Hi, I need your head on a new piece of field kit. We inspect moorings, harbour walls and reservoir dams, and we lose whole days waiting for a boat. I want a multirotor drone that flies out, lands on the water on floats, lets down a small tethered underwater vehicle, gets it back and flies home. The vehicle is part of the job. We'd build twenty a year for our own crews.

All-up mass is 31 kg with the vehicle aboard. Our packs and chargers are 44.4 V, so stay on that. Plan on 3.8 kW in hover and 12 minutes in the air. It should also lift 15 kg of other gear in the vehicle's place. Ready to fly, it can be 2.8 m across at most. Stripped with hand tools, the biggest piece has to fit 1.3 x 1.2 x 1.2 m in the van. It works in salt and fresh water, in wind up to 10 m/s, and has to be IP55. On the water it must move and hold its place by itself. Losing one motor shouldn't lose the drone. Neither should one hole in a float, or the vehicle snagging on something.

The vehicle goes down to 60 m for 45 minutes with a camera and lights. It has to go ahead, up, down and sideways, and turn. The drone has to know where it is. One stop button must stop everything that turns, vehicle included. For making it, we have a general workshop with welding, printers, sheet metal, a composites room, lathes and mills, and the usual outside firms for castings, mouldings, extrusions, forgings, rubber, plating and circuit boards.

## Design

## What the brief turns into

I expect 35.4 kg with the vehicle aboard, which is over the target. The loads below start from that figure.

- **Hover:** 347 N over six rotors is 58 N each. With 15 kg in place of the 4.8 kg vehicle it is 75 N.
- **One motor out:** its opposite is throttled back and four rotors carry 87 N each.
- **Water landing:** three times the weight on the floats.
- **Snag:** the tether's pull must stay below the floats' reserve.
- **Dive:** 70 m of tether, so 0.7 MPa.

## Main choices

| Question | Chosen | Alternative, and why it loses |
|---|---|---|
| Rotors | Six of 762 mm | Four of 1,118 mm fit within 2.8 m, but a four-rotor craft can't stay level with one out |
| Floats | Two long hulls | Six 9-litre drums under the arms put 174 N on each arm in a landing, more than peak thrust |
| Arms | Plug-in | Fixed arms leave motors 1.67 m apart, too wide for the van |
| Vehicle's power | Own battery | A 530 W burst at 44.4 V is 12 A. Over 140 m of 1 mm² copper that loses 29 V |
| Flight load | Mechanical latch | The full drum holds only 90 N before its limiter slips, and 15 kg weighs 147 N |
| Frame | Aluminium tube | Carbon is lighter, but corrodes the aluminium clamps it touches in salt water |

## Lift and arms

Motors stand at 835 mm radius, which leaves 73 mm between propeller tips and makes the craft 2.43 m across. Ideal hover power is 0.42 kW a rotor, or 2.5 kW in all. At two thirds overall efficiency that is 3.8 kW. At about 2,500 rpm each motor gives some 2.1 N m, against 3.5 rated and 5.7 peak. With one motor out the four need 3.2 N m.

Two 12.5 Ah packs hold 1.11 kWh. Using 80 per cent gives 14 minutes.

Peak torque means about 157 N of thrust. At the socket's outer end, 543 mm in, that is 85 N m. The 28.6 x 0.9 mm tube has a section modulus of 525 mm³, so it sees 163 MPa. Each arm plugs into a root tube on a turned spigot and comes off with two screws. Sockets hold the roots between two hub plates. Thrust stretches the lower plate (1.52 mm) and compresses the upper one (2.28 mm), which is thicker against buckling.

## Staying afloat with something pulling from below

The hulls are 209 mm deep amidships and displace an estimated 57 kg of sea water together. Even without the vehicle's own buoyancy, the 21 litres in reserve, over 0.33 m² of deck, give about 63 mm of freeboard. Three bulkheads make four rooms in each float.

The drum's friction limiter slips at 6 N m. That is 143 N on the first layer (42 mm radius) and 90 N on the last (67 mm), against a reserve of 212 N at sea and 198 N in fresh water. At 8 N m the pull would reach 190 N, too much for fresh water once foam in the floats takes 13 N of the reserve. If the tether runs right out, its inner end pulls free. The craft is then free, and the vehicle is left behind.

Two 19 mm cross beams with 2.1 mm walls join floats, legs and body. At three times the weight, mid-beam moment is 70 N m over 428 mm³, or 163 MPa. With 15 kg aboard it is 221 MPa, close to the tube's yield of about 240.

Each float has a ducted thruster. At 0.25 N m and 3,500 rpm it takes 92 W at the shaft and should push about 25 N. Steering is by differential thrust.

## Winding in and locking

A 4 N m gear motor drives the drum through a 2:1 belt at 70 rpm. It could give 8 N m, of which the limiter passes 6. On the mean layer the tether moves at 0.4 m/s. The vehicle hangs in air at 47 N, which needs 3.2 N m on the full drum. A screw-driven carriage lays the tether one 4 mm pitch a turn. A powered roller, with an idler opposite, pulls outward with 4 N (0.025 N m at 6 mm), because a neutral vehicle won't keep the turns tight.

The tether draws a 26 mm cone through a 27 mm funnel. Two sprung pawls close under it, and the load bears nearly under their pivots, so it doesn't push them open. A servo cam opens them. Sensors report seated and locked.

## The underwater vehicle

Six vectored thrusters give thrust ahead, up and sideways, and turning. Battery, controller and camera sit in an aluminium tube, with two lamps outside. Its thinnest wall with water on one side only is 1.95 mm, at the O-ring seats, where 0.7 MPa gives 16 MPa hoop stress. A long tube with its 2.2 mm main wall would buckle at about 2.5 MPa. The battery's 7 Ah lasts an hour at a mean 7 A. Foam high and a weight low trim it to neutral in sea water. An acoustic transmitter on its back is heard by four hydrophones on the legs.

## Materials and processes for twenty a year

No piece justifies hard tooling, so shapes suit cutting, printing and simple forms.

| Pieces | Material | Process | What it asks of the shape |
|---|---|---|---|
| Frame tubes, arms | 6061-T6 | Sawn, drilled, anodised | Stock diameters, square ends |
| Tees, saddles, sockets, motor mounts | 6061-T6 | Milled, anodised | Mostly constant profiles, rounded inside corners |
| Hub plates, hatch | 6061-T6 | Laser cut, anodised | Flat |
| Battery tray, dock bracket | 5052-H32 | Laser cut, bent | Bend radii |
| Body shells, floats | ASA | Thermoformed, routed | Draft, even wall |
| Winch box and lids | Polycarbonate | Thermoformed, routed | Tapered walls |
| Ducts, drum, housing, vehicle shells | PA12 | Powder printed | Walls mostly 1.5 to 3 mm |
| Funnel, trumpet, sheave | Acetal | Turned | Round, smooth for the tether |
| Pressure tube and caps | 6061-T6 | Turned, anodised | O-ring seats |
| Drum shaft; pawls | 316 stainless | Turned; laser cut; both passivated | Round; flat |

Motors, controllers, batteries, cameras, servo, slip ring and connectors are bought.

## Cables and the stop button

Plus and minus supply leads run side by side, so that their fields largely cancel at the compass. Rotor leads run inside the arms to blind-mate plugs. The tether carries data and a 24 V hold signal. The stop button opens the main switch, the hold signal fails, and the vehicle's own battery switch opens too. A radio stop's receiver under the hatch has its contact in series with the button, and does the same.

## Building and servicing

The underframe comes first, then winch, dock, upper frame and floats. Hub and shells follow, then the hatch and the vehicle, and last each arm with its propeller. Computer and modem are mounted on the hatch, which unplugs at one connector inside and one outside. One screw and one plug free the vehicle from its tether. The packs charge in place.

## Check against the brief

| Target | Verdict |
|---|---|
| 31 kg | Missed: about 35.4 kg estimated, mainly the aluminium. Smaller packs for 12 minutes save only 0.9 kg; the rest means a lighter frame. Can you accept 35.4 kg, plus some 1.3 kg of float foam? |
| 44.4 V | Met for the drone: 12 cells of 3.7 V in series. Missed for the vehicle, whose 14.4 V pack needs a 16.8 V charger. Can you accept one? |
| 3.8 kW, 12 min | 3.8 kW and 14 min calculated; with the float foam 4.0 kW, slightly over until the frame is lighter, and 13 min; to be tested. Holding place in a dive isn't covered: 12 min at 4.0 kW leave 88 Wh, and both float thrusters at rated torque take 138 Wh at their shafts alone in 45 min. That power has to be worked out and the packs sized for it |
| 15 kg of other gear | Rotors need 2.7 of 3.5 N m; flight drops to under 10 min; to be tested. If you need 12 min here too, the packs must grow |
| 2.8 m across | Met: 2.43 m |
| 1.3 x 1.2 x 1.2 m | Met: 1.17 x 1.06 x 1.05 m, arms off |
| IP55 | To be tested |
| Salt and fresh water | Corrosion to be tested; the winch's bare aluminium cheeks, floor sleeves and case lid must be anodised first |
| Wind of 10 m/s | To be tested in flight. On the water with a full snag it takes an estimated 6.2 N m of righting moment, which grows with the lift left over. With the limiter at 8 N m and no foam, 212 + 47 - 190 = 69 N would be left at sea (47 N is the vehicle, which carries itself in water). That gives 6.7 N m, and in fresh water enough for only about 9 m/s. As built, 212 + 47 - 143 = 116 N is left at sea, for about 11 N m, and 102 N in fresh water, for about 9.9 N m. The float foam will take 13 N of either, which leaves about 10 and 8.6 N m |
| Moving and holding on water | To be tested, with the two GNSS receivers that give the drone its position |
| One motor out | Missed until its control is worked out. With vehicle and float foam aboard the four need about 3.3 N m of the rated 3.5, too close for an estimate, so their heating has to be tested. With 15 kg the four need about 4 N m, over the rated 3.5, so only for a short flight to a landing. These four can't hold level and heading together, so the flight controller must let the craft turn as it lands. How it shares the thrust among them, and how fast the craft may turn, has to be worked out and then tested |
| One hole in a float | Missed in fresh water, and at sea with 15 kg aboard; with the vehicle, to be tested at sea. With its largest room flooded, a float lifts about 17.8 kg at sea and 17.4 kg in fresh water. Its share is 17.7 kg, or 15.3 kg while the vehicle is under water and carries itself. With 15 kg aboard it is 22.8 kg. The deck is close to awash, and a flooded end room also tips the craft lengthwise. Closed-cell foam must fill most of every room: 8 litres in the largest, about 0.26 kg, add some 8 kg of lift. How it is made and put in, under the leads and the frames' deck beams, has to be worked out. It leaves little to spare with 15 kg aboard, so each room must be flooded in turn at that load |
| Snag | 143 N against 212 N in reserve at sea and 198 N in fresh water. The float foam will take 13 N of either, which still leaves enough; to be tested |
| 60 m, 45 min | Tether pays out 70 m; pressure and the calculated hour to be tested |
| Vehicle's movement and position | To be tested, docking included |
| One stop button | The circuit cuts power to every drive; the rotors then coast, and their time to rest is to be tested. The button stands amid the blades, so a hand-held radio stop opens the same switch. A hinged cover guards it against a press in flight, and a lost radio link doesn't trip it. Its reach is to be tested |

Other weak spots:

- Parts of the floats lie under all six rotors and cost some lift; how much has to be measured in hover.
- The bulkheads' 1.5 mm breather holes leak slowly if a float goes under to its deck. They need membranes that pass only air.
- In fresh water the vehicle is about 0.12 kg heavy and needs a lighter trim weight.
- A landing with 15 kg aboard has to be gentle until the cross beams get a thicker wall.
- The winch board's drive chip runs at an estimated 123 °C of 125 allowed, so it must get a heat sink.

## Not yet fit for release

Float foam and one-motor-out control are not yet in the model that follows, and both hold up release. So do the packs' size, the cross beams, the breathers, the winch's bare aluminium, the trim weight for fresh water and the winch chip's cooling. The weight, the vehicle's charger and the flight time with 15 kg await your answer.

design.py (build123d, millimetres) builds the pieces and their assembly, and ends with product, the parts list, where each made piece names the folder of its shop programs. Its other words: bodies: what moves as one, the first standing still; joins: how the copies of a body hold; joints: a tree, each at 0 in the pose drawn; flexible: thin and springy; couples: gears, screws, belts and cables; followers: pushed along until they touch; springs: their two ends; cables: drawn only; order: each copy with the way it comes from, and how far; show: about six seconds of the product at work; carries: the load of its use; yearly: how many are made in a year; spec: the ratings, loads, sizes and flows of such a product; drives: what moves each axis; tools: tool points with their payload; balances: it walks, flies, swims or balances; unit: two parts of one bought reducer or screw. Part 1 of 6:

FILE: design.py
"""Sea-landing six-rotor carrier with two floats, a winch and a tethered underwater vehicle (ROV)."""

import functools
import math
from contextlib import contextmanager

from build123d import *

# x runs across the floats and y along them; the thrusters are at -y.

PITCH = {3: 0.5, 4: 0.7, 5: 0.8, 6: 1, 8: 1.25, 10: 1.5}  # ISO 261 coarse
CLEAR = {3: 3.4, 4: 4.5, 5: 5.5, 6: 6.6, 8: 9, 10: 11}  # ISO 273 medium
CLAMP_FIT, SLIT, LEAD_IN = 0.08, 1.2, 0.4
EDGE_BREAK = 0.25  # on both rims of hatch and float lids; it is cut, but not drawn
M3_SINK, SUNK_HEAD = 6.35, {3: 6.72, 5: 11.2}  # for ISO 4762 M3 and ISO 10642
GLAND_HOLE, TAPPING_PILOT, CLINCH_HOLE, INSERT_HOLE = 12.2, 2.3, 5.4, 5  # for M12 glands, ST2.9 screws, and clinch nuts and inserts M4
SLEEVE_D, SLEEVE_HOLE, SHELL_SLEEVE, FLOOR_SLEEVE = 9.5, 9.7, 1.21, 1.52  # they carry a main screw's preload through a plastic wall

# Underframe; its tubes of 16, 20 and 25 come in inch stock
THIN_D, TUBE_D, THICK_D, TUBE_WALL = 15.875, 19.05, 25.4, 0.9
BEAM_Y, BEAM_Z, BEAM_L = 148, 375, 1026
SLEEVE_L, SLEEVE_WALL = 180, 3.1
LEG_X, SKID_L, SKID_Z = 312, 460, 12.5
POST_X, BAR_Z, BAR_L = 188, 592, 406
SIDE_RAIL_X, WINCH_RAIL_X, BODY_RAIL_X = 255, 105, 125
HYDROPHONE_Z = 85
TEE_NECK, TEE_SCREW = 8.5, 4  # over the through tube
TEE_BOLT = 12  # from the floor of a thick socket, which carries the flight load, to the bolt through it and its tube
TEE_SIZE = {TUBE_D: (23.5, 20), THICK_D: (30, 24)}  # by the socket's tube: width, socket depth
SADDLE_W, SADDLE_WALL, SADDLE_FOOT, SADDLE_BLEND, SADDLE_THREAD, LONG_THREAD = 16, 2.7, 14, 3.5, 11.5, 14.5
EAR_SCREW, EAR_END, EAR_LOW, EAR_HIGH = 7.5, 12, -5.5, 8  # from the tube's side; under and over the slit
RAIL_SADDLE_H, SADDLE_Y = 26, 85

# Body
ARM_Z, SEAM, SHELL_WALL = 725, 1, 1.2
# Height from the seam, radius on a lobe, radius on a flat, how pointed the lobe is
UPPER_ROWS = [(SEAM, 372, 301, 1), (14, 366, 298, 0.95), (28, 353, 292, 0.8), (41, 335, 282, 0.6), (53, 310, 269, 0.4), (63, 280, 251, 0.2), (70, 246, 229, 0.1), (74, 205, 202, 0)]
LOWER_ROWS = [(SEAM, 372, 301, 1), (14, 363, 297, 0.95), (28, 345, 289, 0.8), (41, 320, 277, 0.6), (54, 290, 259, 0.4), (66, 252, 233, 0.2), (74, 214, 205, 0.1), (78, 175, 173, 0)]
LOBE = [(0, 0, 0), (10, 0.06, 0.17), (18, 0.24, 0.52), (23, 0.52, 0.8), (27, 0.89, 0.96), (30, 1, 1)]  # degrees from a flat; rise of a pointed and of a soft lobe
BODY_TOP, BODY_BOTTOM = UPPER_ROWS[-1][0], -LOWER_ROWS[-1][0]
NOTCH_D, BOOT_D, BOOT_BORE, BOOT_R, BOOT_L = 34.5, 35.5, 27.1, 342, 32
RIM_T, RIM_LAP, RIM_SEAL, RIM_SCREW_Z, RIM_SCREWS = 1.5, (-10, 17), (2.5, 7.5), 12.5, (7, 30, 53)  # the strips inside the seam: heights, and the screws' angles between two arms
OPENING = (276, 216, 30)
BODY_GLANDS = {"left float": (-95, 122), "right float": (95, 122), "winch": (-45, 140), "left hydrophones": (-70, -135), "right hydrophones": (70, -135)}
VENT_AT, DRAIN_AT, CHARGE_AT, PANEL_HOLE = (45, 140), (-152, 0), (152, 0), 16.27

# Hub
LOWER_PLATE_T, UPPER_PLATE_T = 1.52, 2.28  # the rotors' thrust stretches the lower plate and presses the upper one
HUB_R, HUB_TIP, HUB_WAIST = 296, 29, 196
SOCKET_R, SOCKET_L, SOCKET_H, SOCKET_WAIST, SOCKET_BOSS, SOCKET_WINDOW = 265, 53, 34, 33, 9, (30, 21, 6.5)
SOCKET_BOLTS = [(x, y) for x in (-22, 22) for y in (-19.5, 19.5)]
CROSS_PIN_X, PIN_D, CROSS_PIN_HOLE, BONDED_PIN_HOLE = -22, 4, 4.1, 4.1
HUB_TOP, HUB_BOTTOM = SOCKET_H / 2 + UPPER_PLATE_T, -SOCKET_H / 2 - LOWER_PLATE_T
TRAY, TRAY_T, TRAY_FLANGE, TRAY_WINDOW, PAD_Z = (272, 204), 1.21, 20, (66, 150, 12), 11.5  # inside its flanges
BATTERY, BATTERY_PLAY, BATTERY_PAD = (85, 200, 93), 2, (30, 16, 3)  # foam pads fill the play, and leave the packs room to swell
BATTERY_XS = [side * (BATTERY[0] + BATTERY_PLAY) / 2 for side in (-1, 1)]
BAY = (2 * BATTERY[0] + 3 * BATTERY_PLAY, BATTERY[1] + 2 * BATTERY_PLAY, 3)  # the batteries' well
STRAP_X, STRAP_Y, STRAP_W, STRAP_T = 104, 45, 16, 3.04
BODY_POSTS = [(x, y) for x in (-BODY_RAIL_X, BODY_RAIL_X) for y in (-SADDLE_Y, SADDLE_Y)]
BODY_POST_D, HUB_SPACER_D, BODY_POST_L = 12.7, 9.525, HUB_BOTTOM - BODY_BOTTOM - SHELL_SLEEVE - TRAY_T
HATCH_FRAME_T, HATCH_FRAME_W = 1.52, 18
DECK_POST_D, DECK_POST_L, DECK_POST_THREAD = 7.938, BODY_TOP - SHELL_WALL - HATCH_FRAME_T - HUB_TOP, 10
HATCH_LINE = (151, 126, 39)  # half width, half length and corner of the line that gasket and screws follow
SHELL_SCREWS = [(side * HATCH_LINE[0], y) for side in (-1, 1) for y in (-58, 58)]
HATCH_POSTS = [(x, end * HATCH_LINE[1]) for x in (-112, 112) for end in (-1, 1)]
HATCH_NUTS = [(x, end * HATCH_LINE[1]) for x in (-38, 38) for end in (-1, 1)] + [(side * HATCH_LINE[0], 0) for side in (-1, 1)]
HATCH_SCREWS = HATCH_POSTS + HATCH_NUTS
BOARD_T, BOARD_CORNER, STANDOFF_H = 1.6, 3, 8
POWER_BOARD, POWER_BOARD_T, POWER_BOARD_AT, POWER_BOARD_HOLES = (136, 66), 3.2, (0, -150), (62, 56)  # its screws and terminals lie under the upper plate's window
# On the power board, in the hub's xy: the plugs and terminals of the right side, which the left ones mirror, and those in the middle
ROTOR_PLUGS, ROTOR_PINS, CAN_PLUGS, SUPPLY_STUDS = [(60, -172), (60, -150), (60, -128)], 10.9, [(34, -168), (34, -150), (34, -132)], [(12, -139), (12, -161)]  # studs: plus, minus
AUX_PLUGS, BUS_PLUG = {"left": (-16, -122), "converter": (0, -122), "right": (16, -122)}, (0, -172)
STUD_PINS = (5, 2.54, 1.475)  # a press-fit terminal M8: pins a side, their pitch and hole
SONAR_BOARD, SONAR_BOARD_AT, SONAR_BOARD_HOLES = (64, 80), (-152, 0), (56, 72)
HYDROPHONE_PLUGS, SONAR_SUPPLY, SONAR_DATA = [(x, -32) for x in (-18, -6, 6, 18)], (17, 28), (20, 17)  # on the board
SWITCH, SWITCH_AT = (100, 50, 24), (0, 150)
CONVERTER, CONVERTER_AT, CONVERTER_BOLTS = (56, 74, 20), (152, 0), (46, 62)  # screwed on the lower plate, with heat paste
AVIONICS_TRAY, AVIONICS_T, AVIONICS_AT, DAMPER_GRID, DAMPER = (156, 80), 2, (0, -158), (140, 62), (14, 8)
CONTROLLER, BASE_THREAD = (84, 46, 22), 6  # the depth of the threads in a bought unit's base

# Arms and rotors
ROTOR_R, ARM_D, ARM_WALL = 835, 28.575, 0.9  # a tube of 30 in inch stock
MOUNT_IN, MOUNT_OUT, MOUNT_TOP, MOUNT_W, MOUNT_T, MOUNT_D, MOUNT_KEEL, MOUNT_BLEND = -27, 26, 19, 54, 4, 33.5, (12, 24), 6.5
MOUNT_PINCH, MOUNT_PINCH_Z, MOUNT_SEAT, MOUNT_ACCESS = (-13, 13), -19.5, 6, 7.5
MOUNT_PIN, MOUNT_PIN_SEAT, MOUNT_PIN_HOLE = (3, 6), 2.95, 3.1  # pressed into the mount, which it clocks on the arm
COLLAR_W, COLLAR_WALL, COLLAR_EAR, COLLAR_BOSS = 18, 4.5, 19, 20.5
# Each arm plugs into its root at the collar, and comes off with two screws
ROOT_FROM, JOINT_R, ARM_TO = SOCKET_R - SOCKET_L / 2 - 5, BOOT_R + BOOT_L + COLLAR_W, ROTOR_R + MOUNT_OUT
SPIGOT_D, SPIGOT_BORE, SPIGOT_LAP, SPIGOT_LEAD, ROOT_SLIT = 26.7, 24.375, 52, 0.5, (2.381, 26)  # turned from tube; it lies so far in the arm and in the root
DOG_R, DOG_HOLE, PLUG_NOSE, PLUG_L = JOINT_R - COLLAR_W / 2, 4.1, (16, 10), 18
PHASE_HOLE, PHASE_X, PHASE_D, PHASE_RING, PHASE_BUSH = 11, -36, 3.5, 2.3, (10.5, 17.5)
ESC_FROM, ESC_L, ESC_D = ROTOR_R - 230, 85, 26.6  # the rotor's controller; the motor's leads reach it while it stands in the arm's mouth
BULLET, BULLET_PIN = (5.5, 12), (4, 8)
MOTOR_D, MOTOR_H, MOTOR_BASE, STATOR_D = 92, 40, 7, 83
MOTOR_SLOTS, MOTOR_SLOT_W, MOTOR_POLES = 36, 2.6, 40
MOTOR_PCD, PROP_PCD, PROP_PILOT = 60, 20, (10, 3)  # four M4 in the base, clear of the arm; four M3 and a pilot on the bell
PROP_D, PIVOT_X, YOKE_W, YOKE_FOOT, YOKE_T, BOSS_L, BOSS_R = 762, 24, 23, 7, 6, 22, 3
ROOT_D, ROOT_T, WASHER_T, PROP_PLATE_T, PIVOT_HOLE, BLADE_SHOULDER = 22, 7, 1, 3.04, 6.1, 16
HUB_H = YOKE_FOOT + YOKE_T + ROOT_T + 2 * WASHER_T
# From the pivot, chord, blade angle, thickness
BLADE_ROWS = [(22, 20, 0, 6.4), (48, 33, 14, 6.4), (84, 53, 20, 6), (130, 59, 17, 5), (190, 54, 13, 4), (250, 45, 10, 3), (305, 35, 8, 2.4), (340, 25, 7, 1.8), (PROP_D / 2 - PIVOT_X, 10, 7, 1.2)]
ROTOR_TURNS = [82, 30, -28, -17, 113, 47]

# Deck
HATCH, HATCH_T, SEAL_WASHER = (330, 290, 60), 1.21, 0.8  # the hatch is the heat sink of computer and modem
GASKET_W, GASKET_T, GASKET_SET, GASKET_PAD, STOP_D = 8, 4, 2.66, 18, 9  # closed-cell foam, squeezed by a third onto stops
COVER_GASKET, COVER_SET, LEAD_BUSH = 2, 1.4, (5, 2.5, 3)  # under housing and column; hole, bore and length of a thin lead's bush
HATCH_Z = BODY_TOP + GASKET_SET + HATCH_T
HOUSING, HOUSING_CORNER, HOUSING_Y, PRINT_WALL = (156, 110, 100), 14, 10, 2
HOUSING_SCREWS = [(x, y) for x in (-68, 68) for y in (-45, 45)]
COLUMN_D, COLUMN_H, COLUMN_Y, COLUMN_BOLT, PLUG_Z = 70, 172, -82, 26, 22
ANTENNA_X, ANTENNA_Y, ANTENNA_D, ANTENNA_H = 116, -88, 19, 219
MAST_D, MAST_THREAD, TALL_MAST, SHORT_MAST = 12.7, 11, (98, -4, 120), (-122, 70, 50)  # x, y, length
STOP_AT, DECK_WAY, VIDEO_GLAND = (-122, -42), (0, 46), (-20, 26)
COMPUTER, COMPUTER_BOLTS, MODEM = (110, 66, 32), (100, 56), (90, 56, 20)
HATCH_PLUG, HATCH_PLUG_AT = (20, 44, 14), (-95, 10)
STOP_RADIO, STOP_RADIO_AT = (36, 30, 12), (-90, 84)

# Floats: the inner side is nearly straight and the outer one bowed; both ends are alike
FLOAT_X, FLOAT_Z, FLOAT_HALF, FLOAT_WALL = 396, 338, 578, 1.3
STEM, FLOAT_OUT, FLOAT_IN, STEM_DEEP, RAKE, TUCK, BILGE = 7, 125, 42, 90, 4, 0.88, 30
FLOAT_DEEP = 209
SKIRT, BOND, STEM_BLEND = 12, 0.2, 1.8
RACK_MID, RACK_L, RACK_W, RACK_T, RACK_SADDLE, RACK_BOLT = 41, 140, 20, 4.76, 58, 32
FLOAT_SADDLE_H = BEAM_Z - FLOAT_Z - FLOAT_WALL - RACK_T
LID, LID_OPENING, LID_T, LID_STOP = (130, 208, 10), (98, 176, 12), 0.91, 6
LID_SCREWS = [(x, y) for x in (-57, 57) for y in (-96, -32, 32, 96)] + [(0, -96), (0, 96)]
LID_GLAND, LID_VENT, DECK_GLAND = (-28, 66), (28, 66), (-8, 445)
BOW_BULKHEAD_Y, BULKHEAD_T, FRAME_WAY, FRAME_HOLE = 380, 1.5, (0, -26), 9  # three bulkheads make four rooms
BREATHER, BREATHER_AT = 1.5, (20, -8)  # under the deck, so that every room breathes through the lid's vent
THRUSTER_Y, THRUSTER_DROP, KEEL_BOLTS = -497, 147, (-549, -455)

# Thrusters: the motor's base is at z = 0, the propeller toward +z
DUCT_BORE, DUCT_FROM, DUCT_TO, FLOAT_DUCT_D, ROV_DUCT_D = 78, 4, 44, 97, 88
NOSE_D, NOSE_L, NOSE_SEAT, NOSE_WAY, NOSE_SLOT, WET_BOLT = 32, 22, 5, 5.6, 3.4, 8
WET_MOTOR_D, WET_MOTOR_L, WET_BASE, WET_CAP = 28, 32, 7, 3
WET_TORQUE = 0.25  # N m: what this frame gives for long, however it is wound; twice that at peak
# Radius, chord, blade angle
SCREW_ROWS = [(15, 20, 48), (22, 26, 37), (29, 27, 29), (35, 19, 25)]

# Winch
BOX_Z, BOX_Y, BOX_WALL = BEAM_Z + RAIL_SADDLE_H, 22, 1.5
BOX_FLOOR, BOX_RIM, BOX_H, BOX_R = (240, 260), (264, 284), 133, 20
# Height over the rim, width, length, y of the middle, corner radius
BOX_LID_ROWS = [(-10, 270.5, 290.5, 0, 23), (2, 268.5, 288.5, 0, 22), (18, 244, 236, 11, 24), (32, 212, 168, 26, 26), (42, 176, 96, 40, 28)]
BOX_LID_GAP, BOX_LID_BOLT = 0.8, 7  # the lid parts over the drum's axis, and its halves draw off under the upper frame
PEG_DROP, PEG_HOLE = 4, 7.8  # each half's skirt slips over a screw's head in the box's end wall, under the rim
BASE, BASE_T = (222, 240, 8), 1.9
CHEEK_X, CHEEK_T, CHEEK_Z = 65, 7.94, BOX_Z + FLOOR_SLEEVE + BASE_T
CHEEK_TOP = BOX_Z + BOX_H + BOX_LID_ROWS[-1][0] - BOX_WALL
CHEEK_MID, DOCK_BOLTS, CHEEK_BOLTS = CHEEK_X + CHEEK_T / 2, (-38, 38), (-60, 100)
DRUM_AT, DRUM_CORE, DRUM_FLANGE, DRUM_W, DRUM_WALL, COIL_D = (62, 490), 80, 160, 110, 3, 138
SHAFT_D, SHAFT_FROM, SHAFT_TO, SHAFT_BORE, SHAFT_WAY, SHAFT_PIN, DRUM_PIN = 12.01, -71, 103, 6, -28, -12, (5, 40)
BEARING_BORE, BEARING_D, BEARING_W, BEARING_SEAT, BEARING_SHOULDER, BEARING_FIT = 12, 28, 8, 6.5, 24, 0.01  # 6001, seat N7
TETHER_D, TETHER_L = 4, 70000  # the length that pays out
BELT_PITCH, BELT_W, BELT_C, PULLEY_TEETH, PULLEY_X, PULLEY_BORE = 5, 15, 149.15, (20, 40), 75, 10  # HTD 5M, 90 teeth
BELT_BACK, BELT_ROOT, SHOE_D, SHOE_L, SHOE_THROW, SHOE_RUN = 1.17, 0.57, 24, 28, 6, 78  # from the pitch line; the eccentric shoe that sets the belt
KEY, KEY_X, KEY_FLOOR = (20, 3), PULLEY_X + 11.5, 3.2  # DIN 6885 A 3 x 3 x 20; its middle, and its seat from the axis
WINCH_MOTOR_D, WINCH_MOTOR_L, WINCH_MOTOR_Z, WINCH_MOTOR_PCD, WINCH_MOTOR_PILOT = 42, 168, 434, 35, 25
WINCH_MOTOR_AT = (DRUM_AT[0] - math.sqrt(BELT_C**2 - (DRUM_AT[1] - WINCH_MOTOR_Z) ** 2), WINCH_MOTOR_Z)
GUIDE_AT, GUIDE_ROD_SEAT, GUIDE_TRAVEL, GUIDE_LEAD = (-74, 505), 5, 110, 2
GUIDE_RODS = {"Upper guide rod": (9.525, 9.6, 28), "Lower guide rod": (6.35, 6.4, -28)}  # diameter, seat, height over the screw
GUIDE_ROD_L, GUIDE_BUSH_D = 2 * (CHEEK_X + GUIDE_ROD_SEAT) - 0.6, 10
NEMA_SIDE, NEMA_BOLTS, NEMA_PILOT, NUT_BOLT = 42, 31, 22, 8  # NEMA 17; flanged nut Tr8 x 2
CARRIAGE_W, SHEAVE_AT, SHEAVE_D, SHEAVE_W, SHEAVE_BORE = 15, (37, 16), 28, 7, 4.2
HOOD_R, HOOD_POCKET, EYE_ANGLE, EYE_D, EYE_BORE, EYE_FLARE, EYE_RUN = 18.5, 15.8, -62, 14.4, 7, 11.5, (8, 14, 21)  # the eye's start, throat and end past the sheave
HOOD_LIP = 6  # past the sheave's axis, where the hood ends in a land
HOME_AT = (GUIDE_AT[0] + SHEAVE_AT[0], GUIDE_AT[1] + SHEAVE_AT[1])  # a sensor finds the sheave's pin at the left end of each traverse
SLIP_RING_PCD = 35
WINCH_BOARD, WINCH_BOARD_HOLES, BOARD_SEAT = (80, 76), (72, 68), 5
CASE, CASE_AT, CASE_H, CASE_FLOOR, CASE_LID_T, CASE_BOLTS = (86, 100, 5), (-7, 456), 37, 1.5, 1.21, (75, 89)  # the board's sealed case, on the left cheek
ENTRY, ENTRY_Z, ENTRY_PITCH, ENTRY_HOLE, ENTRIES = (34, 13), 30, 8, 5, [(1, 20), (1, -20), (-1, -12)]  # split seals for four leads each: notch; wall and place along it
WINCH_PLUGS = {"supply": (-25, 33), "computer": (-35.5, 2), "slip ring": (-28, 24), "camera": (-27, -33), "seated": (-17.5, -33), "locked": (-8, -33), "servo": (2.5, -33),
               "brake": (24, -34), "motor": (34, -17), "guide": (35, 8), "home": (35.5, 22), "feed": (25, 33)}  # on the board
TRUMPET_D, TRUMPET_FLANGE, TRUMPET_BOLT, TRUMPET_H, FLANGE_T = 16, 44, 18, 12, 7
BOX_WAYS, GROMMET_HOLE = [(-84, 122), (-84, 58)], 14

# Dock
DOCK_Z, DOCK_X, DOCK_FLANGE, DOCK_W, DOCK_T = 288, 59, 79, 92, 1.9
FUNNEL_FLANGE, FUNNEL_FLARE, FUNNEL_BORE, FUNNEL_NECK, FUNNEL_H, FUNNEL_BOLT, FUNNEL_THREAD = 69, 15, 27, 32, 14, 30, 9
CONE_D, CONE_Z, CONE_H, STEM_D, STEM_BORE, STEM_THREAD, CONE_THREAD, CONE_BORE = 26, 336, 24, 12.7, 5.5, 11, 12, 6
STEM_EYE, STEM_WAY, STEM_POCKET, POTTING_L = 8, 26, (8, 72), 32  # from the stem's foot: its pivot, the way for the pair, the pocket for the potted knot
BAIL_EYE = 7.5  # loose on its screw like a shackle, so that sand and salt can't jam it
TETHER_SLEEVE = (6.3, 4.1, 7)  # in the cone's tip, against chafing
STEM_COLLAR = (286, 297)  # it stands in the funnel's throat and steadies the stem
LATCH_BODY, LATCH_FOOT, LATCH_FROM, LATCH_BAR, LATCH_BOLTS = 35, (42, 290.2, 306), 320, (378, 399), [(-24, 387), (24, 387)]
FEED_D, FEED_W, FEED_Y, FEED_Z, FEED_X = 12, 10, 7.75, 390, -8  # two rollers squeeze the tether by 0.5; the motor's flange
FEED_MOTOR, FEED_SHAFT = (16, 49, 7), (3, 1)  # diameter, length and flat; diameter and flat
PAWL_T, PAWL_PIVOT, PAWL_EYE, PAWL_PIN, PAWL_PIN_SEAT = 4.76, (8.5, 376), 4.1, (22.5, 329), 3.97
PAWL_OUTLINE = [(7.5, 335.7), (14.5, 335.7), (14.5, 347), (8.5, 365), (3.5, 372), (3.5, 381), (14, 381), (25, 346), (28, 330), (25, 323), (15, 323), (7.5, 333)]  # y, z
CAM_X, CAM_T, CAM_LOBE, CAM_TURN, CAM_ANGLES = 25, 6, 31, 60, (4, 50, 76, 115)  # where a lobe starts, and where its rise, dwell and back end
SPRING_X, SPRING_GROOVE = -26, (5, 1.1, 2.8)  # the groove: from the pin's end, width, floor
SERVO_HOLES, SERVO_WINDOW, SERVO_SPLINE = [(y, z) for y in (-34.85, 14.65) for z in (-5, 5)], (-30.6, 10.4, 20.6), 5.9  # standard servo
NUT_PLATE, NUT_PLATE_T = (8.4, 18, 2), 4.76  # behind each of its lugs, where no spanner has room
HORN_D, HORN_T, HORN_TOP, HORN_BOLT, CAM_SEAT = 20, 3, 17.5, 7, 5  # its disc horn
CAMERA_Z, CAMERA_BOLT = 325, 8
SENSOR, SENSOR_TIPS = (4, 25), [(-13.8, 0, 338), (-3.2, 13.6, 350)]  # inductive, 0.8 from the cone's rim and from the shut pawl, which leaves the face before its hook leaves the cone

# ROV: its own origin is on the hull's axis, the nose toward -y
ROV_Z, ROV_YAW, ROV_WALL, NOSE_SEAM, TAIL_SEAM = 100, -22, 1.6, -173, 62
# y, half width, bottom, top
FUSELAGE_ROWS = [(-205, 46, -45, 45), (-185, 54, -52, 53), (-155, 59, -56, 59), (-110, 63, -58, 65), (-55, 65, -60, 70), (5, 66, -60, 72), (60, 65, -59, 70), (110, 62, -57, 64), (150, 56, -52, 55), (180, 44, -42, 42), (198, 28, -27, 27)]
# Half span, leading edge, trailing edge, half thickness
WING_ROWS = [(0, -198, -20, 27), (60, -198, -24, 26), (117, -199, -28, 24), (158, -198, -26, 23), (179, -194, -44, 19), (187, -184, -74, 11)]
WING_Z, WING_TILT, WING_PAD = -3, 10, 24
LAMP_X, LAMP_Z, LAMP_D, LAMP_FROM, LAMP_TO, POD_D = 157, -21, 50, -206, -152, 63
LAMP_PLAY = 0.5  # round each lamp and before it, so that the bumper seats on the shell first
# On the right side: the middle of each duct, the way that its propeller faces, and the root and root chord of its fin
ROV_DUCTS = {
    "front": ((142, 4, 52), (0.2, -0.8, 0.6), (40, -8, 22), 104),
    "upper": ((144, 160, 68), (0.4, 0.9, 0.1), (22, 124, 26), 108),
    "lower": ((130, 136, -32), (-0.3, 0.9, 0.3), (40, 118, -14), 84),
}
# For each newton of one thruster the six give 4.6 ahead, 1.3 up, 1.0 sideways, or 0.18 N m of pitch, each with none of the others
OUTLET_D, FRONT_OUTLET, TAIL_OUTLET = 18, (42, -14), (92, 4)  # y, z of the leads' ways, which pass a plug
HULL_D, HULL_BORE, HULL_SEAT, HULL_FROM, HULL_TO = 88.9, 84.5, 85, -162, 115
HULL_RELIEF, RELIEF_L = 86.4, 8  # at the screw holes the bore is wider than the O-rings, which are 86 across in their grooves
CAP_FLANGE, CAP_PLUG, CAP_D, CAP_SCREW, CAP_BORE, FRONT_CAP_BORE = 5, 22, 84.9, 4.5, 73, 68
CAP_LAND = (71, 8)  # bore and height of the rear cap's thicker wall behind its screws, whose holes are wet and stay blind
CAP_GROOVES, GROOVE_W, GROOVE_D = (11, 16), 3.15, 81  # for two O-rings 80 x 2.5
DOME_D, DOME_RISE, DOME_FLANGE, DOME_SEAT, PORT_D, NOSE_BOLT, SLED_BOLT = 60, 21, 68, 4, 54, 38, 37.5
DOME_RING_T, DOME_BOLT, DOME_GROOVE = 3.04, 39.5, (57.8, 63.2, 1.55)  # the groove of an O-ring 58 x 2: inside, outside, depth
PORT_RING, PORT_FLATS, SOCKET_TOP, PLUG_TOP = 27, 16, 14, 33  # eight M10 ports in the rear cap, 23 apart
BAIL_Y, BAIL_Z, FORK_W, FORK_GAP, FORK_FLOOR, FORK_TOP, BAIL_SHOULDER = -24, 80, 26, 13.7, 69, 87, 25  # the stem's pivot, over the centre of gravity
PINGER_AT, PINGER_Z = (38, BAIL_Y + 26), 76
TETHER_SOCKET_AT, SOCKET_PANEL = (-PINGER_AT[0], PINGER_AT[1]), 4
SLED_Z, SHELF_Z, ROV_BATTERY, ROV_CONTROLLER, ROV_SWITCH = 1, 11, (54, 150, 35), (48, 120, 16), (40, 24, 12)
ROV_BATTERY_Y, ROV_CONTROLLER_Y, ROV_SWITCH_Y, TIE_YS, TIE_W, TIE_T = -32, -40, 42, (-75, 0), 4.8, 1.2
ROV_DRAINS, ROV_DRAIN_D = [(-138, -80), (138, -80)], 5  # through both skins of the wing
BELLY_SLOT, FRONT_SLOTS, TAIL_SLOTS = (32, 6), (-60, -48, 50), (76, 88, 100)  # the shells fill and empty through them in seconds
# Foam high and a weight low trim it to float level, and neither rise nor sink, in sea water
FOAM, FOAM_CORNER, FOAM_AT, WEIGHT, WEIGHT_AT = (50, 96, 34), 8, (92, -112), (56, 90, 12.7), (-120, -62)
FOAM_FLOOR, FOAM_PLAY, NOSE_FOAM, TAIL_FOAM, TAIL_FOAM_FACE = 15, 0.8, (-164, BAIL_Y - 11), (BAIL_Y + 42, 190), 144  # their underside, play and ends; behind the face no room is kept for the tube
FOAM_DRAFT = 3  # on their ends, where the mould's halves shut on each other
TAIL_SCREW_Y, TAIL_SCREW_Z, TAIL_LAP, TAIL_TONGUE, TAIL_PAD = 54, 5, 15, 62.6, 67


# ---- Features -------------------------------------------------------------------------------------------------------

X, Y, Z = Vector(1, 0, 0), Vector(0, 1, 0), Vector(0, 0, 1)
CUT, UP = Mode.SUBTRACT, (Align.CENTER, Align.CENTER, Align.MIN)


def facing(point, way, x_way=None):
    """A place at the point whose z runs that way."""
    return Plane(origin=point, z_dir=way, x_dir=x_way).location


def grid(size, at=(0, 0)):
    return [(at[0] + i * size[0] / 2, at[1] + j * size[1] / 2) for i in (-1, 1) for j in (-1, 1)]


def ring_of(count, radius, first=0, at=(0, 0)):
    return [(at[0] + radius * math.cos(math.radians(a := first + 360 * k / count)), at[1] + radius * math.sin(math.radians(a))) for k in range(count)]


def rod(d, start, end, mode=Mode.ADD):
    way = Vector(end) - Vector(start)
    with Locations(facing(start, way)):
        Cylinder(d / 2, way.length, align=UP, mode=mode)


def hole(d, start, end):
    rod(d, start, end, CUT)


def holes(d, spots, low, high):
    with Locations(*[(*spot, low) for spot in spots]):
        Cylinder(d / 2, high - low, align=UP, mode=CUT)


def tapped(m, mouth, way, depth):
    """A blind thread, with its core hole three pitches deeper."""
    hole(m, mouth, Vector(mouth) + way * depth)
    hole(m - PITCH[m], mouth, Vector(mouth) + way * (depth + 3 * PITCH[m]))


def seat(d, start, end, both=True):
    """A bore with a lead-in at its mouth, or at both ends."""
    hole(d, start, end)
    for a, b in [(start, end), (end, start)][: 1 + both]:
        with Locations(facing(a, Vector(b) - Vector(a))):
            Cone(d / 2 + LEAD_IN, d / 2 - LEAD_IN, 2 * LEAD_IN, align=UP, mode=CUT)


def block(xs, ys, zs, mode=Mode.ADD):
    with Locations(tuple(sum(pair) / 2 for pair in (xs, ys, zs))):
        Box(*(abs(b - a) for a, b in (xs, ys, zs)), mode=mode)


def slab(size, low, high, at=(0, 0), mode=Mode.ADD):
    """A rounded rectangle (width, length, corner radius), extruded."""
    with BuildSketch(Plane.XY.offset(low)) as outline:
        with Locations(at):
            RectangleRounded(*size)
    extrude(outline.sketch, high - low, mode=mode)


def turned(profile, mode=Mode.ADD):
    """A profile of (radius, z), revolved."""
    with BuildSketch(Plane.XZ) as half:
        Polygon(*profile, align=None)
    revolve(half.sketch, Axis.Z, mode=mode)


def blend(radius):
    """Rounds the inside corners of the sketch for the cutter."""
    offset(amount=radius)
    offset(amount=-radius)


def module(size, corner=4, edge=1.5):
    """The case of a bought unit, standing on z = 0."""
    with BuildPart() as case:
        slab((*size[:2], corner), 0, size[2])
        chamfer(case.edges().group_by(Axis.Z)[-1], edge)
    return case.part


def plain_turned(profile):
    with BuildPart() as piece:
        turned(profile)
    return piece.part


# ---- Standard parts -------------------------------------------------------------------------------------------------

CAP_HEAD = {3: (5.5, 2.5), 4: (7, 3), 5: (8.5, 4)}  # ISO 4762: head, key
BUTTON_HEAD = {3: (5.7, 1.65, 2), 4: (7.6, 2.2, 2.5), 5: (9.5, 2.75, 3)}  # ISO 7380: head, height, key
NUT = {"ISO10511 M3": (3, 5.5, 4), "ISO10511 M4": (4, 7, 5), "ISO10511 M5": (5, 8, 6.2), "ISO4035 M10": (10, 16, 5), "ISO4035 M12x1.5": (12, 18, 6), "ISO4035 M16x1": (16, 24, 8)}  # thread, flats, height
SHOULDER_D, SHOULDER_HEAD, SHOULDER_NECK, SHOULDER_THREAD = 6, (10, 4.5, 3), (3.86, 2.4), (5, 9.5)  # ISO 7379: head and its key, neck, thread


def hexagon(flats, low, high, mode=Mode.ADD):
    with BuildSketch(Plane.XY.offset(low)) as outline:
        RegularPolygon(flats / 2, 6, major_radius=False)
    extrude(outline.sketch, high - low, mode=mode)


def make_screw(standard, m, length):
    r = m / 2
    shank = [(0, -length), (r - 0.12 * m, -length), (r, 0.12 * m - length)]
    with BuildPart() as screw:
        if standard == "ISO4762":
            head, key = CAP_HEAD[m]
            turned([*shank, (r, 0), (head / 2, 0), (head / 2, 0.9 * m), (head / 2 - 0.1 * m, m), (0, m)])
            hexagon(key, 0.45 * m, m, CUT)
        elif standard == "ISO7380":
            head, high, key = BUTTON_HEAD[m]
            turned([*shank, (r, 0), (head / 2, 0), (head / 2, 0.15 * high), (0.4 * head, 0.65 * high), (0.25 * head, high), (0, high)])
            hexagon(key, 0.3 * high, high, CUT)
        elif standard == "ISO10642":
            turned([*shank, (r, -0.62 * m), (1.12 * m, 0), (0, 0)])
            hexagon(BUTTON_HEAD[m][2], -0.44 * m, 0, CUT)
        else:  # pan-head tapping screw
            turned([(0, -length), (0.3, -length), (r, 0.8 * m - length), (r, 0), (2.75, 0), (2.75, 1.4), (1.8, 2.4), (0, 2.4)])
            block((-1.4, 1.4), (-0.35, 0.35), (1.2, 2.4), CUT)
            block((-0.35, 0.35), (-1.4, 1.4), (1.2, 2.4), CUT)
    return screw.part


def make_shoulder_screw(length):
    """The shoulder stands on z = 0, and the thread points down."""
    (head, high, key), (neck, neck_l), (m, end) = SHOULDER_HEAD, SHOULDER_NECK, SHOULDER_THREAD
    r = SHOULDER_D / 2
    with BuildPart() as screw:
        turned([(0, -end), (m / 2 - 0.5, -end), (m / 2, 0.5 - end), (m / 2, -neck_l), (neck / 2, -neck_l), (neck / 2, 0), (r - 0.2, 0), (r, 0.2), (r, length),
                (head / 2, length), (head / 2, length + high - 0.4), (head / 2 - 0.4, length + high), (0, length + high)])
        hexagon(key, length + high / 2, length + high, CUT)
    return screw.part


def make_nut(name):
    m, flats, high = NUT[name]
    with BuildPart() as nut:
        hexagon(flats, 0, 0.64 * high if "10511" in name else high)
        rod(0.94 * flats, (0, 0, 0), (0, 0, high))
        hole(m, (0, 0, 0), (0, 0, high))
    return nut.part


def make_sleeve(outside, bore, low, high):
    """Washers, spacers, inserts, standoffs, and the rings of a bearing."""
    return plain_turned([(bore / 2, low), (outside / 2, low), (outside / 2, high), (bore / 2, high)])


def make_crush_sleeve(length):
    return make_sleeve(SLEEVE_D, CLEAR[5], 0, length)


def make_dowel(d, length):
    return plain_turned([(0, 0), (d / 2 - 0.4, 0), (d / 2, 0.6), (d / 2, length - 0.6), (d / 2 - 0.4, length), (0, length)])


def make_clinch_nut():
    return plain_turned([(2, -0.9), (2.7, -0.9), (2.7, 0), (3.95, 0), (3.95, 2), (2, 2)])


def make_gland():
    with BuildPart() as gland:
        turned([(3.5, -8), (6, -8), (6, 5.5), (8.3, 5.5), (8.3, 16.5), (6, 22), (3.5, 22)])
        hexagon(15, 0, 3.5)
        hole(7, (0, 0, -8), (0, 0, 22))
    return gland.part


def make_plug():
    """Screw plug M12 x 1.5 with a sealing ring; the vent has the same body."""
    with BuildPart() as plug:
        turned([(0, -8), (6, -8), (6, 0), (8.5, 0), (8.5, 4), (7, 5.5), (0, 5.5)])
        hexagon(6, 2, 5.5, CUT)
    return plug.part


def make_grommet(way, bore):
    r = way / 2
    return plain_turned([(bore / 2, -2), (r - 0.5, -2), (r + 0.9, -0.6), (r + 0.9, 0), (r, 0), (r, BOX_WALL), (r + 2, BOX_WALL), (r + 2, BOX_WALL + 2), (bore / 2, BOX_WALL + 2)])


def make_end_cap(tube, outside, length):
    with BuildPart() as cap:
        rod(outside, (0, 0, -length), (0, 0, 5))
        fillet(cap.edges().sort_by(Axis.Z)[-1], 4)
        hole(0.97 * tube, (0, 0, -length), (0, 0, 0))
    return cap.part


def make_tube_plug():
    r = THICK_D / 2
    return plain_turned([(0, 3), (r - 1.5, 3), (r, 1.5), (r, 0), (r - 0.5, 0), (r - 0.5, -11), (r - 1.5, -12), (r - 3.5, -12), (r - 3.5, 0), (0, 0)])


# ---- Underframe -----------------------------------------------------------------------------------------------------


def make_tube(d, length, wall=TUBE_WALL, bolted=False):
    with BuildPart() as tube:
        with BuildSketch():
            Circle(d / 2)
            Circle(d / 2 - wall, mode=CUT)
        extrude(amount=length / 2, both=True)
        for z in (TEE_BOLT - length / 2, length / 2 - TEE_BOLT) * bolted:
            hole(CLEAR[3], (0, -d, z), (0, d, z))
    return tube.part


def neck(through):
    """From the through tube's axis to the floor of a tee's socket."""
    return through / 2 + TEE_NECK


TUBES = {  # diameter, length, wall
    "Cross beam": (TUBE_D, BEAM_L, 2.1),
    "Beam sleeve": (THICK_D, SLEEVE_L, SLEEVE_WALL),
    "Leg": (TUBE_D, BEAM_Z - SKID_Z - neck(TUBE_D) - neck(THIN_D), TUBE_WALL),
    "Skid": (THIN_D, SKID_L, TUBE_WALL),
    "Post": (THICK_D, BAR_Z - BEAM_Z - neck(TUBE_D) - neck(THICK_D), TUBE_WALL),
    "Top bar": (THICK_D, BAR_L, TUBE_WALL),
    "Lower rail": (TUBE_D, 2 * (BEAM_Y - neck(TUBE_D)), TUBE_WALL),
    "Upper rail": (THICK_D, 2 * (BEAM_Y - neck(THICK_D)), TUBE_WALL),
}
TEES = {"Beam tee": (TUBE_D, TUBE_D), "Skid tee": (THIN_D, TUBE_D), "Post tee": (TUBE_D, THICK_D), "Bar tee": (THICK_D, THICK_D)}
SADDLES = {  # tube, height of the foot, its thread, width, wall, end of the ear
    "Rail saddle": (TUBE_D, RAIL_SADDLE_H, 5, SADDLE_W, SADDLE_WALL, EAR_END),
    "Float saddle": (THICK_D, FLOAT_SADDLE_H, 5, SADDLE_W, SADDLE_WALL, EAR_END),
    "Body saddle": (THICK_D, ARM_Z + BODY_BOTTOM - BAR_Z, 5, SADDLE_W, SADDLE_WALL, EAR_END),
    "Arm collar": (ARM_D, COLLAR_BOSS, 4, COLLAR_W, COLLAR_WALL, COLLAR_EAR),
    "Hull ring": (HULL_D, 0, 0, COLLAR_W, 3.5, EAR_END + 2),
}


def make_tee(through, socket):
    """The through tube runs along x and the socket along z. One screw across the slit pinches both tubes."""
    wide, deep = TEE_SIZE[socket]
    floor, screw_z, half = neck(through), through / 2 + TEE_SCREW, wide / 2
    with BuildPart() as tee:
        with BuildSketch(Plane.YZ):
            Circle(half)
            Rectangle(wide, floor, align=(Align.CENTER, Align.MIN))
        extrude(amount=half, both=True)
        rod(wide - 0.5, (0, 0, floor), (0, 0, floor + deep))
        seat(through + CLAMP_FIT, (-half, 0, 0), (half, 0, 0))
        seat(socket + CLAMP_FIT, (0, 0, floor + deep), (0, 0, floor), both=False)
        block((-half, half), (-SLIT / 2, SLIT / 2), (0, floor + deep), CUT)
        hole(CLEAR[4], (0, half, screw_z), (0, 0, screw_z))
        hole(4, (0, 0, screw_z), (0, -half, screw_z))
        if socket == THICK_D:
            hole(CLEAR[3], (0, -half, floor + TEE_BOLT), (0, half, floor + TEE_BOLT))
    return tee.part


def ear_screw(tube, ear):
    return tube / 2 + ear - (EAR_END - EAR_SCREW)


def saddle_outline(tube, foot, thread, wall, ear, fork=False):
    with BuildSketch(Plane.YZ) as outline:
        Circle(tube / 2 + wall)
        with Locations((0, EAR_LOW)):
            Rectangle(tube / 2 + ear, EAR_HIGH - EAR_LOW, align=Align.MIN)
        if foot:
            Rectangle(max(SADDLE_FOOT, 2 * thread), foot, align=(Align.CENTER, Align.MIN))
        if fork:
            Rectangle(FORK_W, FORK_TOP, align=(Align.CENTER, Align.MIN))
            with Locations((0, FORK_FLOOR)):
                Rectangle(FORK_GAP, FORK_TOP, align=(Align.CENTER, Align.MIN), mode=CUT)
        blend(SADDLE_BLEND)
        fillet(outline.vertices().group_by(Axis.X)[-1], 0.8)
    return outline.sketch


def saddle_thread(foot):
    return SADDLE_THREAD if foot < 2 * THICK_D else LONG_THREAD


def make_saddle(tube, foot, thread, wide, wall, ear, fork=False):
    """A slit ring along x with its ear toward +y and, if it has one, a tapped foot or a fork toward +z."""
    end, screw_y = tube / 2 + ear, ear_screw(tube, ear)
    with BuildPart() as saddle:
        extrude(saddle_outline(tube, foot, thread, wall, ear, fork), wide / 2, both=True)
        seat(tube + CLAMP_FIT, (-wide / 2, 0, 0), (wide / 2, 0, 0))
        block((-wide, wide), (0, end), (-SLIT / 2, SLIT / 2), CUT)
        hole(CLEAR[4], (0, screw_y, EAR_LOW), (0, screw_y, 0))
        hole(4, (0, screw_y, 0), (0, screw_y, EAR_HIGH))
        if foot:
            tapped(thread, (0, 0, foot), -Z, saddle_thread(foot))
        if fork:
            hole(PIVOT_HOLE, (0, -FORK_W, BAIL_Z), (0, FORK_W, BAIL_Z))
    return saddle.part


def make_hydrophone():
    with BuildPart() as hydrophone:
        turned([(0, -7), (2.5, -7), (2.5, 0), (6, 0), (6, 10), (8, 13), (8, 34), (0, 34)])
        fillet(hydrophone.edges().sort_by(Axis.Z)[-1], 6)
    return hydrophone.part


# ---- Body -----------------------------------------------------------------------------------------------------------


def body_outline(z, lobe, flat, point, inset=0):
    """One level of the six-lobed body."""
    half = [(a, flat + (lobe - flat) * (sharp * point + soft * (1 - point))) for a, sharp, soft in LOBE]
    polar = [(a + 30 + 60 * k, r) for k in range(6) for a, r in [(-a, r) for a, r in half[:0:-1]] + half[:-1]]
    ring = [Vector(r, 0, z).rotate(Axis.Z, a) for a, r in polar]
    ring = [p + (ring[(i + 1) % len(ring)] - ring[i - 1]).normalized().rotate(Axis.Z, 90) * inset for i, p in enumerate(ring)]
    return Wire([Edge.make_spline(ring, periodic=True, parameters=[a for a, _ in polar] + [360])])


def leans(levels):
    """How far the wall leans from upright at each level (z, size) of a bowl with a flat crown."""
    return [0, *(math.atan2(a[1] - b[1], b[0] - a[0]) for a, b in zip(levels, levels[2:])), math.pi / 2]


@functools.cache
def body_form(side, wall=0):
    """The upper (1) or lower (-1) half of the body; with a wall, the room inside it."""
    rows = UPPER_ROWS if side > 0 else LOWER_ROWS
    tilt = leans([(z, (lobe + flat) / 2) for z, lobe, flat, _ in rows])
    return Solid.make_loft([body_outline(side * (z - wall * (math.sin(a) or 0.3)), *shape, wall * math.cos(a)) for (z, *shape), a in zip(rows, tilt)])


def arm_notches():
    with PolarLocations(BOOT_R + BOOT_L / 2, 6):
        Cylinder(NOTCH_D / 2, 2 * BOOT_L, rotation=(0, 90, 0), mode=CUT)


@functools.cache
def shell_wall(angle, z, beside=NOTCH_D / 2):
    """Where a level ray meets the shells' inside, the wall's normal there, and the ray. The rays of 0 and 60 degrees run beside two arms."""
    way = X.rotate(Axis.Z, angle)
    ray = Axis(Vector(2 * beside, 0, z).rotate(Axis.Z, 30), way)
    return *max(body_form(1 if z > 0 else -1, SHELL_WALL).find_intersection_points(ray), key=lambda hit: hit[0].dot(way)), way


def rim_band(section, beside=NOTCH_D / 2):
    """A section of (height, depth under the shells' inside), lofted from one arm to the next."""
    def corner(angle, z, depth):
        point, normal, way = shell_wall(angle, z, beside)
        return point - way * depth / abs(normal.dot(way))

    return Solid.make_loft([Wire.make_polygon([corner(2.5 * k, *at) for at in section]) for k in range(25)])


def rim_screws():
    """Places on the upper shell's inside, with z pointing out."""
    return [facing(point, normal * math.copysign(1, normal.dot(way))) for point, normal, way in (shell_wall(angle, RIM_SCREW_Z) for angle in RIM_SCREWS)]


def make_upper_shell():
    with BuildPart() as shell:
        add(body_form(1))
        add(body_form(1, SHELL_WALL), mode=CUT)
        slab(OPENING, BODY_TOP - 5, BODY_TOP + 1, mode=CUT)
        holes(CLEAR[4], SHELL_SCREWS + HATCH_SCREWS, BODY_TOP - 5, BODY_TOP + 1)
        with Locations(*[Rot(0, 0, 60 * k) * place for k in range(6) for place in rim_screws()]):
            Cylinder(CLEAR[3] / 2, 4 * SHELL_WALL, mode=CUT)
        arm_notches()
    return shell.part


FLOOR_HOLES = [(SLEEVE_HOLE, BODY_POSTS), (GLAND_HOLE, [*BODY_GLANDS.values(), VENT_AT, DRAIN_AT]), (PANEL_HOLE, [CHARGE_AT])]


def make_lower_shell():
    with BuildPart() as shell:
        add(body_form(-1))
        add(body_form(-1, SHELL_WALL), mode=CUT)
        for d, spots in FLOOR_HOLES:
            holes(d, spots, BODY_BOTTOM - 1, BODY_BOTTOM + 5)
        arm_notches()
    return shell.part


def make_rim_strip():
    """Bonded in the lower shell. The upper one laps over it, and is screwed down on its bosses, which sets the seal's squeeze."""
    (low, high), bond, step = RIM_LAP, BOND / 2, -SEAM - 0.5
    outside = [(low, bond), ((low + step) / 2, bond), (step, bond), (RIM_SEAL[0] - 1, COVER_SET), (RIM_SEAL[1] + 1, COVER_SET), (high, COVER_SET)]
    inside = [(high, COVER_SET + RIM_T), (RIM_SEAL[1] + 1, COVER_SET + RIM_T), (step, COVER_SET + RIM_T), (low, bond + RIM_T)]
    with BuildPart() as strip:
        add(rim_band(outside + inside))
        with Locations(*[place * Pos(0, 0, -bond) * Rot(180, 0, 0) for place in rim_screws()]):
            Cylinder(3.5, 10.5, align=UP)
            Cylinder(TAPPING_PILOT / 2, 9.3, align=UP, mode=CUT)
    return strip.part

def make_rim_seal():
    """Foam tape on the strip, from boot to boot."""
    (low, high), over = RIM_SEAL, (COVER_GASKET - COVER_SET) / 2
    with BuildPart() as seal:
        add(rim_band([(low, -over), (high, -over), (high, COVER_SET + over), (low, COVER_SET + over)], NOTCH_D / 2 - 1))
    return seal.part


def make_charge_socket():
    return plain_turned([(0, -17), (6.5, -17), (6.5, -12), (8, -12), (8, 0), (11, 0), (11, 3), (10, 3), (10, 13), (9, 14), (0, 14)])


def make_arm_boot():
    return make_sleeve(BOOT_D, BOOT_BORE, 0, BOOT_L)


def round_the_hub(points):
    return [tuple(Vector(x, y).rotate(Axis.Z, 60 * k))[:2] for k in range(6) for x, y in points]


HUB_BOLTS = round_the_hub([(SOCKET_R + x, y) for x, y in SOCKET_BOLTS])
STANDOFFS = grid(POWER_BOARD_HOLES, POWER_BOARD_AT) + grid(SONAR_BOARD_HOLES, SONAR_BOARD_AT)
CONVERTER_SCREWS = grid(CONVERTER_BOLTS, CONVERTER_AT)
STRAP_SCREWS = grid((2 * STRAP_X, 2 * STRAP_Y))


def hub_plate(thick):
    """What both hub plates have: the star, the battery well, the holes of sockets and spacers, windows and cable ways."""
    with BuildSketch() as star:
        Polygon(*round_the_hub([(HUB_R, -HUB_TIP), (HUB_R, HUB_TIP), tuple(Vector(HUB_WAIST, 0).rotate(Axis.Z, 30))[:2]]), align=None)
        fillet(star.vertices().filter_by(lambda v: Vector(v).length < HUB_R), 120)
        fillet(star.vertices().filter_by(lambda v: Vector(v).length > HUB_R), 6)
        RectangleRounded(*BAY, mode=CUT)
        with Locations((-213, 0), (213, 0)):
            RectangleRounded(34, 56, 10, mode=CUT)
        with Locations(*grid((196, 324))):  # cable ways
            Circle(22, mode=CUT)
    extrude(star.sketch, thick)
    holes(CLEAR[4], HUB_BOLTS + HATCH_POSTS, 0, thick)
    holes(CLEAR[5], BODY_POSTS, 0, thick)


def make_lower_hub_plate():
    with BuildPart() as plate:
        hub_plate(LOWER_PLATE_T)
        holes(4.2, STANDOFFS, 0, LOWER_PLATE_T)  # clinch standoffs M3
        holes(CLEAR[3], CONVERTER_SCREWS, 0, LOWER_PLATE_T)
        slab((124, 42, 12), 0, LOWER_PLATE_T, POWER_BOARD_AT, CUT)
        slab((40, 54, 12), 0, LOWER_PLATE_T, SONAR_BOARD_AT, CUT)
        slab((70, 26, 10), 0, LOWER_PLATE_T, SWITCH_AT, CUT)
    return plate.part


def make_upper_hub_plate():
    with BuildPart() as plate:
        hub_plate(UPPER_PLATE_T)
        holes(CLEAR[4], SHELL_SCREWS, 0, UPPER_PLATE_T)
        holes(CLINCH_HOLE, STRAP_SCREWS, 0, UPPER_PLATE_T)
        for side in (-1, 1):
            slab((116, POWER_BOARD[1] + 2, 12), 0, UPPER_PLATE_T, (0, side * POWER_BOARD_AT[1]), CUT)
            slab((64, 84, 14), 0, UPPER_PLATE_T, (side * 150, 0), CUT)
    return plate.part


def socket_outline():
    with BuildSketch() as outline:
        RectangleRounded(SOCKET_L, 2 * SOCKET_BOLTS[-1][1] + SOCKET_BOSS, 4)
        with Locations((0, -SOCKET_WAIST), (0, SOCKET_WAIST)):
            RectangleRounded(2 * SOCKET_BOLTS[-1][0] - SOCKET_BOSS, SOCKET_WAIST, MOUNT_BLEND, mode=CUT)
    return outline.sketch


def make_arm_socket():
    half, high = SOCKET_L / 2, SOCKET_H / 2
    with BuildPart() as socket:
        extrude(socket_outline(), high, both=True)
        seat(ARM_D + CLAMP_FIT, (-half, 0, 0), (half, 0, 0))
        block((-half, half), (0, half), (-SLIT / 2, SLIT / 2), CUT)
        slab(SOCKET_WINDOW, -high, high, mode=CUT)
        holes(CLEAR[4], SOCKET_BOLTS, -high, high)
        holes(CROSS_PIN_HOLE, [(CROSS_PIN_X, 0)], -high, high)
    return socket.part


def make_battery_tray():
    """A channel: its flanges carry the batteries' ends to the posts."""
    mid = (TRAY[1] + TRAY_T) / 2
    with BuildPart() as tray:
        with BuildSketch(Plane.YZ):
            with BuildLine():
                FilletPolyline((-mid, TRAY_FLANGE), (-mid, TRAY_T / 2), (mid, TRAY_T / 2), (mid, TRAY_FLANGE), radius=1.5 * TRAY_T)
                offset(amount=TRAY_T / 2, side=Side.BOTH)
            make_face()
            Rectangle(2 * TRAY[1], 2 * TRAY_FLANGE, mode=Mode.INTERSECT)
        extrude(amount=TRAY[0] / 2, both=True)
        holes(CLEAR[5], BODY_POSTS, 0, TRAY_T)
        for x in BATTERY_XS:
            slab(TRAY_WINDOW, 0, TRAY_T, (x, 0), CUT)
    return tray.part


def make_battery_strap():
    with BuildPart() as strap:
        with BuildSketch():
            SlotCenterToCenter(2 * STRAP_X, STRAP_W)
        extrude(amount=STRAP_T)
        holes(CLEAR[4], [(-STRAP_X, 0), (STRAP_X, 0)], 0, STRAP_T)
    return strap.part


def make_battery_pad():
    with BuildPart() as pad:
        slab((*BATTERY_PAD[:2], 2), -BATTERY_PAD[2], 0)
    return pad.part


def make_body_post(d, length):
    return make_sleeve(d, CLEAR[5], 0, length)


def make_tapped_post(d, length, m, depth):
    with BuildPart() as post:
        rod(d, (0, 0, 0), (0, 0, length))
        tapped(m, (0, 0, 0), Z, depth)
        tapped(m, (0, 0, length), -Z, depth)
    return post.part


def make_avionics_tray():
    with BuildPart() as tray:
        slab((*AVIONICS_TRAY, 10), 0, AVIONICS_T)
        for side in (-1, 1):
            slab((16, 40, 7), 0, AVIONICS_T, (side * 60, 0), CUT)
    return tray.part


def make_flight_battery():
    with BuildPart() as pack:
        add(module(BATTERY, 3, 3))
        with Locations((0, 0, BATTERY[2])):  # its webbing handle
            Box(20, 66, 9, align=UP)
            Box(20, 62, 7, align=UP, mode=CUT)
    return pack.part


def make_board(size, hole_grid, thick=BOARD_T):
    with BuildPart() as board:
        slab((*size, BOARD_CORNER), 0, thick)
        holes(3.2, grid(hole_grid), 0, thick)
    return board.part


def make_power_board():
    pins, pitch, drill = STUD_PINS
    with BuildPart() as board:
        add(make_board(POWER_BOARD, POWER_BOARD_HOLES, POWER_BOARD_T))
        with Locations(*[(side * x, y - POWER_BOARD_AT[1]) for side in (-1, 1) for x, y in SUPPLY_STUDS]), GridLocations(pitch, pitch, pins, pins):
            Cylinder(drill / 2, POWER_BOARD_T, align=UP, mode=CUT)
    return board.part


def make_finned_module(size, bolts=None):
    with BuildPart() as case:
        add(module(size))
        if bolts:
            holes(3, grid(bolts), 0, BASE_THREAD)
        with Locations((0, 0, size[2])), GridLocations(0, 8, 1, int(size[1] // 8) - 1):
            Box(size[0], 3.5, 10, mode=CUT)
    return case.part


# ---- Arms and rotors ------------------------------------------------------------------------------------------------


MOTOR_BOLTS, PROP_BOLTS, PHASES = ring_of(4, MOTOR_PCD / 2, 45), ring_of(4, PROP_PCD / 2, 45), ring_of(3, PHASE_RING)
BULLETS = [(-2 - 1.7 * x, -1.7 * y) for x, y in PHASES]


def arm_tube(start, end):
    """Along x, from the middle of the hub."""
    rod(ARM_D, (start, 0, 0), (end, 0, 0))
    hole(ARM_D - 2 * ARM_WALL, (start, 0, 0), (end, 0, 0))


def make_arm_root():
    wide, long = ROOT_SLIT
    with BuildPart() as root:
        arm_tube(ROOT_FROM, JOINT_R)
        holes(CROSS_PIN_HOLE, [(SOCKET_R + CROSS_PIN_X, 0)], -ARM_D, ARM_D)
        hole(CLEAR[4], (DOG_R, 0, 0), (DOG_R, ARM_D, 0))
        with BuildSketch():  # the collar closes this slit, and with the boot covers it
            with Locations((JOINT_R, 0)):
                SlotCenterToCenter(2 * long, wide)
        extrude(amount=-ARM_D, mode=CUT)
    return root.part


def make_arm_spigot():
    """Along z, from the joint outward."""
    with BuildPart() as spigot:
        Cylinder(SPIGOT_D / 2, 2 * SPIGOT_LAP)
        chamfer(spigot.edges().filter_by(GeomType.CIRCLE), SPIGOT_LEAD)
        Hole(SPIGOT_BORE / 2)
        hole(DOG_HOLE, (0, 0, DOG_R - JOINT_R), (ARM_D, 0, DOG_R - JOINT_R))
    return spigot.part


def plug_nose(play=0):
    """Keyed by a flat."""
    d, long = PLUG_NOSE
    with BuildPart() as nose:
        rod(d + 2 * play, (0, 0, -long - play), (0, 0, 0))
        block((0.4 * d + play, d), (-d, d), (-2 * long, 0), CUT)
    return nose.part


def make_arm_plug():
    with BuildPart() as plug:
        rod(SPIGOT_BORE - 0.1, (0, 0, 0), (0, 0, PLUG_L))
        add(plug_nose())
    return plug.part


def make_arm_receptacle():
    with BuildPart() as receptacle:
        rod(SPIGOT_D, (0, 0, -PLUG_L), (0, 0, -0.3))
        add(plug_nose(0.15), mode=CUT)
    return receptacle.part


def make_arm():
    with BuildPart() as arm:
        arm_tube(JOINT_R, ARM_TO)
        holes(MOUNT_PIN_HOLE, [(ROTOR_R, 0)], 0, ARM_D)
        holes(PHASE_HOLE, [(ROTOR_R + PHASE_X, 0)], 0, ARM_D)
        holes(CLEAR[3], [(ESC_FROM + ESC_L / 2, 0)], -ARM_D, 0)
    return arm.part


def mount_outline():
    keel_w, keel_h = MOUNT_KEEL
    with BuildSketch(Plane.YZ.offset(MOUNT_IN)) as outline:
        Circle(MOUNT_D / 2)
        waist = Vector(MOUNT_D / 2, 0).rotate(Axis.Z, -30)
        Polygon((-waist.X, waist.Y), (-keel_w / 2, -keel_h), (keel_w / 2, -keel_h), (waist.X, waist.Y), align=None)
        with Locations((0, MOUNT_TOP - MOUNT_T / 2)):
            Rectangle(MOUNT_W, MOUNT_T)
        blend(MOUNT_BLEND)
    return outline.sketch
